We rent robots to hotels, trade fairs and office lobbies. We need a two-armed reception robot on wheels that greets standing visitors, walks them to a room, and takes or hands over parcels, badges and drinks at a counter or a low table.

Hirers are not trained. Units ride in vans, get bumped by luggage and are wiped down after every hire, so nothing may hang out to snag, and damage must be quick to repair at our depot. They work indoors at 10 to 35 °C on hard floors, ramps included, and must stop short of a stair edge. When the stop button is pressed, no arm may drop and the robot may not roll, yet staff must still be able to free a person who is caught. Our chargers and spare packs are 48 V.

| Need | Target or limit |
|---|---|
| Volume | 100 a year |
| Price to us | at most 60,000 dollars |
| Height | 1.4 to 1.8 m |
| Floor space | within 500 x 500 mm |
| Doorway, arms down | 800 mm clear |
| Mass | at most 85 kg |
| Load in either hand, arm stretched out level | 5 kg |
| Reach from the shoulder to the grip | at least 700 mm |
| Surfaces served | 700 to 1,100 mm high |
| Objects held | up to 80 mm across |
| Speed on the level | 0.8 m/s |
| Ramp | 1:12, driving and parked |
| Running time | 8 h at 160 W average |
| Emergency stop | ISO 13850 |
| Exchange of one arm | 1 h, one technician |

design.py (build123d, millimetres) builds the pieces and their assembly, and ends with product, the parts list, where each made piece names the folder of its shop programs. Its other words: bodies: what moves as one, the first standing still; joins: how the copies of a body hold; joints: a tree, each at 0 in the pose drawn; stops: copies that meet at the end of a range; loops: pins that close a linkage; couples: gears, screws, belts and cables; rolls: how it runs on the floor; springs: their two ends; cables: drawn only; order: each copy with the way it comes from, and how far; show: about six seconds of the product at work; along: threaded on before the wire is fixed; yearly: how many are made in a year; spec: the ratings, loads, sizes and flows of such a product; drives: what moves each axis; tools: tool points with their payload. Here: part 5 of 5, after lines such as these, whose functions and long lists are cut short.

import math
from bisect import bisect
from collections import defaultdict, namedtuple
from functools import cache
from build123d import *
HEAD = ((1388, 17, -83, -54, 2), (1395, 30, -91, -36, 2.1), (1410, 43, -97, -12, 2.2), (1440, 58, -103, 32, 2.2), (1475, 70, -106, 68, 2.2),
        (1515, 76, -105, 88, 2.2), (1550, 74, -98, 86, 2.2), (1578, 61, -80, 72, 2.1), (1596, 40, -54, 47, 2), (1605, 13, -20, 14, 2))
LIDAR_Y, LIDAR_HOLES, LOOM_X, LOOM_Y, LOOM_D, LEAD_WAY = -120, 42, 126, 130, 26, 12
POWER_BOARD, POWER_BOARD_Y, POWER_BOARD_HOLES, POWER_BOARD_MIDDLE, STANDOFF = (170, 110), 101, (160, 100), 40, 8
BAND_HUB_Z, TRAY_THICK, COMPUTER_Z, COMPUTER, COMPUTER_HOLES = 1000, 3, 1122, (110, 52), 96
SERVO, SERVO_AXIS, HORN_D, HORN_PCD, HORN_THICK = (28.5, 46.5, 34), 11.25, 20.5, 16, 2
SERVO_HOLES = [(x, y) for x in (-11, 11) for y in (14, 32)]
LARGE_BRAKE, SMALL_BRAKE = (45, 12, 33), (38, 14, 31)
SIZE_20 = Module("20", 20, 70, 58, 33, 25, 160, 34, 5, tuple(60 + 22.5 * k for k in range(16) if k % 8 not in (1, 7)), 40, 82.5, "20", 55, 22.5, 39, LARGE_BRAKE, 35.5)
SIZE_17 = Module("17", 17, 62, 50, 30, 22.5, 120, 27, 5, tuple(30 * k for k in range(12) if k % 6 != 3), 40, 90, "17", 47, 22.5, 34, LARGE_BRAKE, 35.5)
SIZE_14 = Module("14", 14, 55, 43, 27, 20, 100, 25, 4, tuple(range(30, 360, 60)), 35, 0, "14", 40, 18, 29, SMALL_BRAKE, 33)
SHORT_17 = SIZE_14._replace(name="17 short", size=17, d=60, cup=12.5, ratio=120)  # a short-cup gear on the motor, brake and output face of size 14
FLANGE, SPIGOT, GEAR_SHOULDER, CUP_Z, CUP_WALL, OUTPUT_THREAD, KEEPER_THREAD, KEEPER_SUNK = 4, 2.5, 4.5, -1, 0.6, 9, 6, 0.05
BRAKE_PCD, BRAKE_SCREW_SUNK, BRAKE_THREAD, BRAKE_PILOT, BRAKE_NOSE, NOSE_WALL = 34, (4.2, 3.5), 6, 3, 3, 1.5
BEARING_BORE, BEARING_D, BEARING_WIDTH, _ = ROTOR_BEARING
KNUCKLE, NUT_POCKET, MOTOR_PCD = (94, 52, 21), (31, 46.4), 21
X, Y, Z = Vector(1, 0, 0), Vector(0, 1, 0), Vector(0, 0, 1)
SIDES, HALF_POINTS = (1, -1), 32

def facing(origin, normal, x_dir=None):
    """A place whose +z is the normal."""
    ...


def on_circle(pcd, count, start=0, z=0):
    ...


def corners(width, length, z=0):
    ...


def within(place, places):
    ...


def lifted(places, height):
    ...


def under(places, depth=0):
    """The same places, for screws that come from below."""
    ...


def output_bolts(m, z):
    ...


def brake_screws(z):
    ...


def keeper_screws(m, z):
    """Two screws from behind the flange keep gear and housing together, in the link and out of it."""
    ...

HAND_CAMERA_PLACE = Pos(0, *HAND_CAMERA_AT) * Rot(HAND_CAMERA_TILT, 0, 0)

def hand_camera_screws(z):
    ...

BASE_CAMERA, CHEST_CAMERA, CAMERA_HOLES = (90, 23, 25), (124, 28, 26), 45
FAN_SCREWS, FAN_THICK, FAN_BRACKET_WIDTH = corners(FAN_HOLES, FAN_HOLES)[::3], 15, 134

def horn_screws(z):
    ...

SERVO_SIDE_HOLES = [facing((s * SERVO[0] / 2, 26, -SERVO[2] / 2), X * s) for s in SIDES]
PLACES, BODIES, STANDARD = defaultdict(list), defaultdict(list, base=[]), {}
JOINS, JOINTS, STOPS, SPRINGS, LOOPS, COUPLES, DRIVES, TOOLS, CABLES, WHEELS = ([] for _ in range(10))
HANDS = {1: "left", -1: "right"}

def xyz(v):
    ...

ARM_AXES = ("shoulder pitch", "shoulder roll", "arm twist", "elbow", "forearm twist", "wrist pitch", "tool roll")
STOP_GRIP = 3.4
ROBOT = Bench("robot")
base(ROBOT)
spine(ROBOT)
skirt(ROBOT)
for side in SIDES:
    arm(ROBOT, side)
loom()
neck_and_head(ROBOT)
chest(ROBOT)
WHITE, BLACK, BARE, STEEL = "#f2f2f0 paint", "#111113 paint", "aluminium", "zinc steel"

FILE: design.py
MADE = {("aluminium 6061-T6", BARE): ["Housing 20", "Housing 17", "Housing 17 short", "Housing 14", "Rocker", "Pivot block", "Yoke", "Shoulder lug", "Neck plate", "Neck housing", "Neck spindle"],
        ("stainless steel 304", "steel"): ["Long cable tube", "Short cable tube"],
        ("aluminium 7075-T6", BARE): ["Shoulder link", "Arm root link", "Upper arm link", "Elbow link", "Forearm link", "Wrist link", "Crosshead"],
        ("aluminium 7075-T6", WHITE): ["Finger crank", "Finger link", "Fingertip"],
        ("aluminium 6061-T6", WHITE): ["Palm", "Knuckle block"],
        ("aluminium 6061-T6", "blue paint"): ["Grip knob"],
        ("aluminium 6063-T6", BARE): ["Column"],
        ("aluminium 5052-H32", BARE): ["Battery bracket", "Computer tray", "Fan bracket", "Head frame"],
        ("steel DC01", STEEL): ["Neck bracket", "Spring cap"],
        ("spring steel", "steel"): ["Wheel spring"],
        ("alloy steel 42CrMo4", "steel"): ["Long rotor shaft", "Short rotor shaft"],
        ("mild steel S235", BLACK): ["Chassis", "Deck"],
        ("steel C45", "blackened steel"): ["Post", "Pivot pin"],
        ("brass C260", "nickel"): ["Charge contact"],
        ("FR4", "green plastic"): ["Driver board", "Power board"],
        ("PC", "#08080a plastic"): ["Visor"],
        ("ABS", WHITE): ["Shoulder cover", "Arm root cover", "Upper arm cover left", "Upper arm cover right", "Elbow cover left", "Elbow cover right", "Forearm cover", "Wrist cover left",
                         "Wrist cover right", "Hand camera mount", "Base cover", "Base panel", "Hatch", "Skirt front", "Skirt back", "Chest front", "Chest back", "Neckline trim", "Camera bezel",
                         "Sonar pod", "Speaker cap", "Jaw trim"],
        ("ABS", BLACK): ["Waist band", "Collar", "Neck ball", "Neck cover", "Skull"],
        ("ABS", "black plastic"): ["Charge block", "Loom sleeve", "Hem rail", "Skirt hoop", "Hatch cleat", "Cable guard", "Fan duct"]}
COARSE = {2: 0.4, 2.5: 0.45, 3: 0.5, 4: 0.7, 5: 0.8, 16: 1, 22: 1}


def threads(d, places, depth, male=False):
    return [{"male": male, "d": d, "pitch": COARSE[d], "from": xyz(p), "to": xyz(p * Pos(0, 0, -depth))} for p in places]


def bought(name, grams, material, finish, *tapped):
    return {"bought": name, "grams": grams, "material": material, "finish": finish, **({"threads": [t for group in tapped for t in group]} if tapped else {})}


def gear_parts(m, gear_grams, cup="full-length high-torque"):
    gear = f"strain wave reducer size {m.size}, {m.ratio}:1, {m.d} x {m.gear}, hollow, {cup} cup set with crossed-roller bearing, input bearing and lip seals"
    return {f"Circular spline {m.name}": bought(gear, round(0.62 * gear_grams), "steel", "steel", threads(2, keeper_screws(m, 0), KEEPER_THREAD)),
            f"Flexspline {m.name}": bought(gear, round(0.28 * gear_grams), "steel", "steel", threads(m.screw, output_bolts(m, m.gear), OUTPUT_THREAD)),
            f"Wave generator {m.name}": bought(gear, round(0.1 * gear_grams), "steel", "steel")}


def motor_parts(m, stator_grams, rotor_grams, torque, watts):
    motor = f"frameless brushless motor {m.stator} x {m.stator_length}, 48 V {watts} W, {torque} N m"
    return {f"Stator {m.motor}": bought(motor, stator_grams, "steel", "copper"), f"Magnet ring {m.motor}": bought(motor, rotor_grams, "steel", "nickel")}


def brake_parts(piece, size, grams, watts, torque):
    name = f"spring-applied brake {size[0]} x {size[1]}, bore {BEARING_D} H7, 48 V {watts} W, {torque} N m"
    return {f"{piece} body": bought(name, round(0.9 * grams), "steel", "blackened steel", threads(2, brake_screws(0), BRAKE_THREAD)), f"{piece} disc": bought(name, round(0.1 * grams), "steel", "steel")}


def camera_threads(size):
    return threads(3, [facing((s * CAMERA_HOLES / 2, 0, -size[2]), -Z) for s in SIDES], 7)


HUB_MOTOR, CASTER = "hub motor 140 mm, 48 V 150 W, 5 N m, with spring-applied brake 4 N m, driver with torque-off and brake release inputs, encoder and tyre", "swivel caster 50 mm, 60 kg"
ACTUATOR, NECK_SERVO, STOP = "lead screw actuator 6 x 2 with gear motor 28 mm, 48 V 20 W, turned from outside by 0.1 N m at most, driver, encoder and CAN terminator", "bus servo 12 V, 4.8 N m stall", "emergency stop switch 22 mm, two break contacts"
MAIN_SWITCH, RELEASE_SWITCH = "latching push-button switch 16 mm, 48 V 1 A", "momentary push-button switch 16 mm, 48 V 2 A"
BOUGHT = {**gear_parts(SIZE_20, 700), **gear_parts(SIZE_17, 510), **gear_parts(SHORT_17, 440, "short"), **gear_parts(SIZE_14, 370),
          **motor_parts(SIZE_20, 152, 80, 0.58, 195), **motor_parts(SIZE_17, 102, 61, 0.45, 140), **motor_parts(SIZE_14, 55, 35, 0.23, 85),
          **brake_parts("Brake", LARGE_BRAKE, 90, 6, 0.6), **brake_parts("Wrist brake", SMALL_BRAKE, 65, 5, 0.3),
          "Tube bush": bought("polymer plain bearing 10 x 12 x 6, dry running", 0.3, "acetal (POM)", "dark grey plastic"),
          "Neck bearing outer ring": {"bought": "BEARING 6805"}, "Neck bearing inner ring": {"bought": "BEARING 6805"},
          "Bearing outer ring": {"bought": "BEARING 6802"}, "Bearing inner ring": {"bought": "BEARING 6802"},
          "Wave washer": bought("wave washer for a 24 mm bearing bore, free height 1.5", 0.4, "spring steel", "blackened steel"),
          "Clinch nut": {"bought": "CLINCH M3"},
          "Battery pad": bought("self-adhesive EPDM foam pad 100 x 40 x 3", 2, "foam", "black rubber"),
          "Lead grommet": bought("rubber cable bush for a 12 mm hole", 1, "rubber", "black rubber"), "Column grommet": bought("rubber grommet for a 30 mm hole", 3, "rubber", "black rubber"),
          "Loom gland": bought("slit rubber gland insert 44 mm, ten ways", 13, "rubber", "black rubber"),
          "Power button": bought(MAIN_SWITCH, 14, "stainless steel 304", "steel", threads(16, [Pos()], 18, True)), "Power button nut": bought(MAIN_SWITCH, 3, "brass", "nickel", threads(16, [Pos()], 3)),
          "Release button": bought(RELEASE_SWITCH, 14, "stainless steel 304", "steel", threads(16, [Pos()], 18, True)), "Release button nut": bought(RELEASE_SWITCH, 3, "brass", "nickel", threads(16, [Pos()], 3)),
          "Motor encoder ring": bought("reflective absolute code disc 26 mm on a hub, bore 15", 2, "aluminium", "chrome"), "Output encoder ring": bought("two-pole ring magnet 16.5 x 9.5 x 2", 2, "steel", "dark grey plastic"),
          "Gripper motor": bought(ACTUATOR, 110, "steel", "steel", threads(3, under(on_circle(MOTOR_PCD, 2, 90)), 7)), "Lead screw": bought(ACTUATOR, 10, "steel", "steel"), "Lead nut": bought(ACTUATOR, 3, "bronze", "brass"),
          "Touch pad": bought("tactile sensor pad 30 x 13, silicone faced", 2, "silicone", "light grey rubber"),
          "Hand camera": bought("close-range depth camera 36 x 34, 5 V 1.5 W", 40, "aluminium", WHITE, threads(3, within(HAND_CAMERA_PLACE.inverse(), hand_camera_screws(0)), 6)),
          "Depth camera": bought("depth camera 90 mm, 5 V 2 W", 75, "aluminium", "#08080a plastic", camera_threads(BASE_CAMERA)),
          "Chest camera": bought("depth camera 124 mm, 5 V 3 W", 115, "aluminium", "#08080a plastic", camera_threads(CHEST_CAMERA)),
          "Hub motor stator": bought(HUB_MOTOR, 1850, "steel", "steel"), "Hub motor rotor": bought(HUB_MOTOR, 1200, "aluminium", BLACK), "Tyre": bought(HUB_MOTOR, 250, "rubber", "black rubber"),
          "Caster plate": bought(CASTER, 70, "steel", STEEL), "Caster fork": bought(CASTER, 70, "steel", STEEL), "Caster wheel": bought(CASTER, 45, "PA6", "dark grey plastic"),
          "Pivot bush": bought("flanged plain bearing 16 x 18 x 12, PTFE lined", 7, "bronze", "brass"), "Pivot washer": bought("extra large washer ISO 7094, 6.6 x 22 x 2", 5, "steel", STEEL),
          "Battery": bought("lithium battery pack 48 V 30 Ah with protection, 60 A fuse, thermistor and switch input", 12000, "steel", "blue paint"),
          "Cliff sensor": bought("infrared time-of-flight cliff sensor 5 V, 2 m", 6, "ABS", "black plastic"),
          "Lidar": bought("2D lidar 12 V 3 W", 170, "PC", "#08080a plastic", threads(3, corners(LIDAR_HOLES, LIDAR_HOLES), 10)),
          "Contactor": bought("DC contactor 48 V 100 A, 48 V 3 W coil", 190, "PA6", "black plastic"),
          "Converter": bought("DC-DC converter 48 V in, 12 to 24 V out as set, 10 A", 300, "aluminium", BARE),
          "Brake resistor": bought("aluminium-housed resistor 10 ohm 50 W with thermal fuse", 80, "aluminium", "brass"),
          "Inertial unit": bought("inertial measuring unit 5 V", 25, "aluminium", "red paint"),
          "Network switch": bought("five-port Ethernet switch 12 V 2 W", 90, "aluminium", "dark grey paint"),
          "Buffer battery": bought("lithium buffer battery 48 V 0.7 Ah with protection and charger", 350, "PA6", "black plastic"),
          "Bumper switch": bought("pressure-sensitive safety edge 10 x 34, 460 long, with monitored circuit", 150, "rubber", "black rubber"),
          "Standoff": bought("hexagon spacer M3 x 8, male and female", 2, "brass", "brass", threads(3, [Pos(0, 0, STANDOFF)], 6), threads(3, [Pos()], 6, True)),
          "Computer": bought("embedded computer with shrouded heat sink for a 60 mm fan, 24 V 60 W", 1000, "aluminium", "dark grey paint", threads(4, under(corners(COMPUTER_HOLES, COMPUTER_HOLES)), 9),
                             threads(3, lifted(FAN_SCREWS, COMPUTER[1]), 8)),
          "Fan": bought("fan 60 x 15, 12 V 1.5 W", 35, "PBT-GF30", "black plastic"),
          "Servo case": bought(NECK_SERVO, 74, "aluminium", "black plastic", threads(2.5, [Pos(x, y) for x, y in SERVO_HOLES] + SERVO_SIDE_HOLES, 6)),
          "Servo horn": bought(NECK_SERVO, 8, "aluminium", BARE, threads(2, horn_screws(HORN_THICK) + horn_screws(-SERVO[2]), HORN_THICK)),
          "Microphone array": bought("four-microphone array 5 V", 6, "FR4", "black plastic"),
          "Sonar": bought("ultrasonic sensor 14 mm, 5 V", 4, "aluminium", "black plastic"),
          "Speaker": bought("loudspeaker 36 mm, 4 ohm 3 W", 20, "steel", "dark grey plastic"),
          "Stop button": bought(STOP, 25, "PA6", "red plastic", threads(22, [Pos(0, 0, -STOP_GRIP)], 12, True)),
          "Stop contacts": bought(STOP, 35, "PA6", "black plastic", threads(22, [Pos()], 15))}


def stance(seconds, roll, neck, *values):
    arms = {f"{hand} {axis}": value for hand in HANDS.values() for axis, value in zip((*ARM_AXES, "grip"), values)}
    return {"move": {"roll": roll, "neck yaw": neck[0], "neck pitch": neck[1], **arms}, "seconds": seconds}


product = {
    "name": "Two-armed wheeled service humanoid",
    "yearly": 100,
    "pieces": {**{name: {"folder": name.lower().replace(" ", "_"), "material": material, "finish": finish} for (material, finish), names in MADE.items() for name in names},
               **BOUGHT, **{name: {"bought": norm} for name, norm in STANDARD.items()}},
    "bodies": dict(BODIES), "joins": JOINS, "joints": JOINTS, "stops": STOPS, "springs": SPRINGS, "loops": LOOPS, "couples": COUPLES, "drives": DRIVES, "tools": TOOLS,
    "rolls": {"along": [0, -1, 0], "wheels": WHEELS},
    # All machine screws are set with medium thread locker. Plugs and cable ties are not drawn, and a sensor's cable holds both its supply and its signal cores
    # Rails: battery 48 V, 60 A fused, on two cores of 10 mm2, switched on by the power button, charged at 5 A through the two contacts and two ideal diodes in series.
    # Drive rail 48 V behind both contactors, also on 10 mm2, and filled through 10 ohm before they close: each arm 19 A with all joints at their rating and 30 A for seconds (20 A fuse),
    # each wheel 4 A (7.5 A), resistor 5 A in pulses (3 A, and a thermal fuse). SAFE, 48 V from the battery through both stop relays, feeds all sixteen brakes and the gate drivers with 2 A (3 A).
    # Converters: 24 V for the computer (5 A fuse); 12 V for lidar, switch and fans (3 A) and, through both stop relays, for the neck servos (5 A); 5 V from the computer's ports and the power board.
    # Sockets of different voltages take different plugs. Each arm motor and brake hangs on the driver board of its own module (red and blue leads), which also reads both code rings.
    # An arm's trunk is four loose strands: two FEP cores of 1.5 mm2, an orange bundle (CAN pair, SAFE and FREE) and the hand camera's coax. They run through the hollow shafts, with a service loop
    # at each joint that turns 340 degrees, to the gripper's actuator, which ends the bus and reads the touch pads; the CAN pair comes from a terminated port of the computer.
    # At each joint a tap of 0.5 mm2, spliced where the trunk lies still, goes to the driver's plug (held to 6 A). It is plugged before the module goes into its link: the trunk is made in lengths,
    # which meet in keyed 30 A plugs on the yoke, in the upper arm's and forearm's channels and in the palm. Their contacts go into the housings after threading.
    # Hub motors, buffer battery, bumper switch, cliff sensors, hem sonars and inertial unit plug into the power board; cameras, chest sonars, speakers and the three fans into the computer; the lidar into the switch;
    # the microphones into the head camera's cable. Each hub motor's own driver takes SAFE and FREE too.
    # The stop button (two yellow pairs) lies in series with the coils of both contactors and both stop relays: it cuts the drive rail, the neck and SAFE, so that no bridge can switch
    # and the brakes of all fourteen arm joints and both wheels close, whatever the motors feed back. The lead screws lock themselves.
    # The three release buttons (white leads) have a 3 A fuse of their own on the battery: while one is held, its FREE line lifts the brakes of one arm or of the wheels, with the drives dead.
    # Through a diode the buffer battery feeds these buttons when the pack is off or empty. On an arm's driver boards FREE also locks the upper transistors and turns on the lower ones, which short the windings.
    # The bumper switch opens a relay on the power board that cuts SAFE to the two wheels alone: they brake, and the arms hold. The knob on each lead screw opens the gripper by hand.
    "cables": CABLES,
    "order": ROBOT.steps,
    "show": [stance(0.9, 300, (35, 0), -10, 18, 0, 20, 0, 0, 0, 0),
             stance(0.8, 300, (18, 0), -10, 22, -90, 30, 90, 0, 0, 0),
             stance(0.8, 300, (0, 0), -10, 12, -180, 50, 180, 0, 0, 0),
             stance(0.7, 300, (0, 25), -15, 8, -170, 70, 170, 0, 0, 7),
             stance(0.7, 300, (0, 25), -40, 2, -170, 45, 170, 15, 0, 7),
             stance(0.9, 300, (0, 25), -40, 2, -170, 45, 170, 15, 0, -1),
             stance(1.2, 450, (-25, -10), -50, 15, -170, 75, 170, 40, 60, -1),
             stance(0.9, 450, (0, 5), -50, 15, -170, 75, 170, 40, 60, 7)],
    "spec": {"grams": 76500, "volts": 48, "watts": 160, "run_hours": 8, "size": [None, None, HEAD[-1][0]]},
}
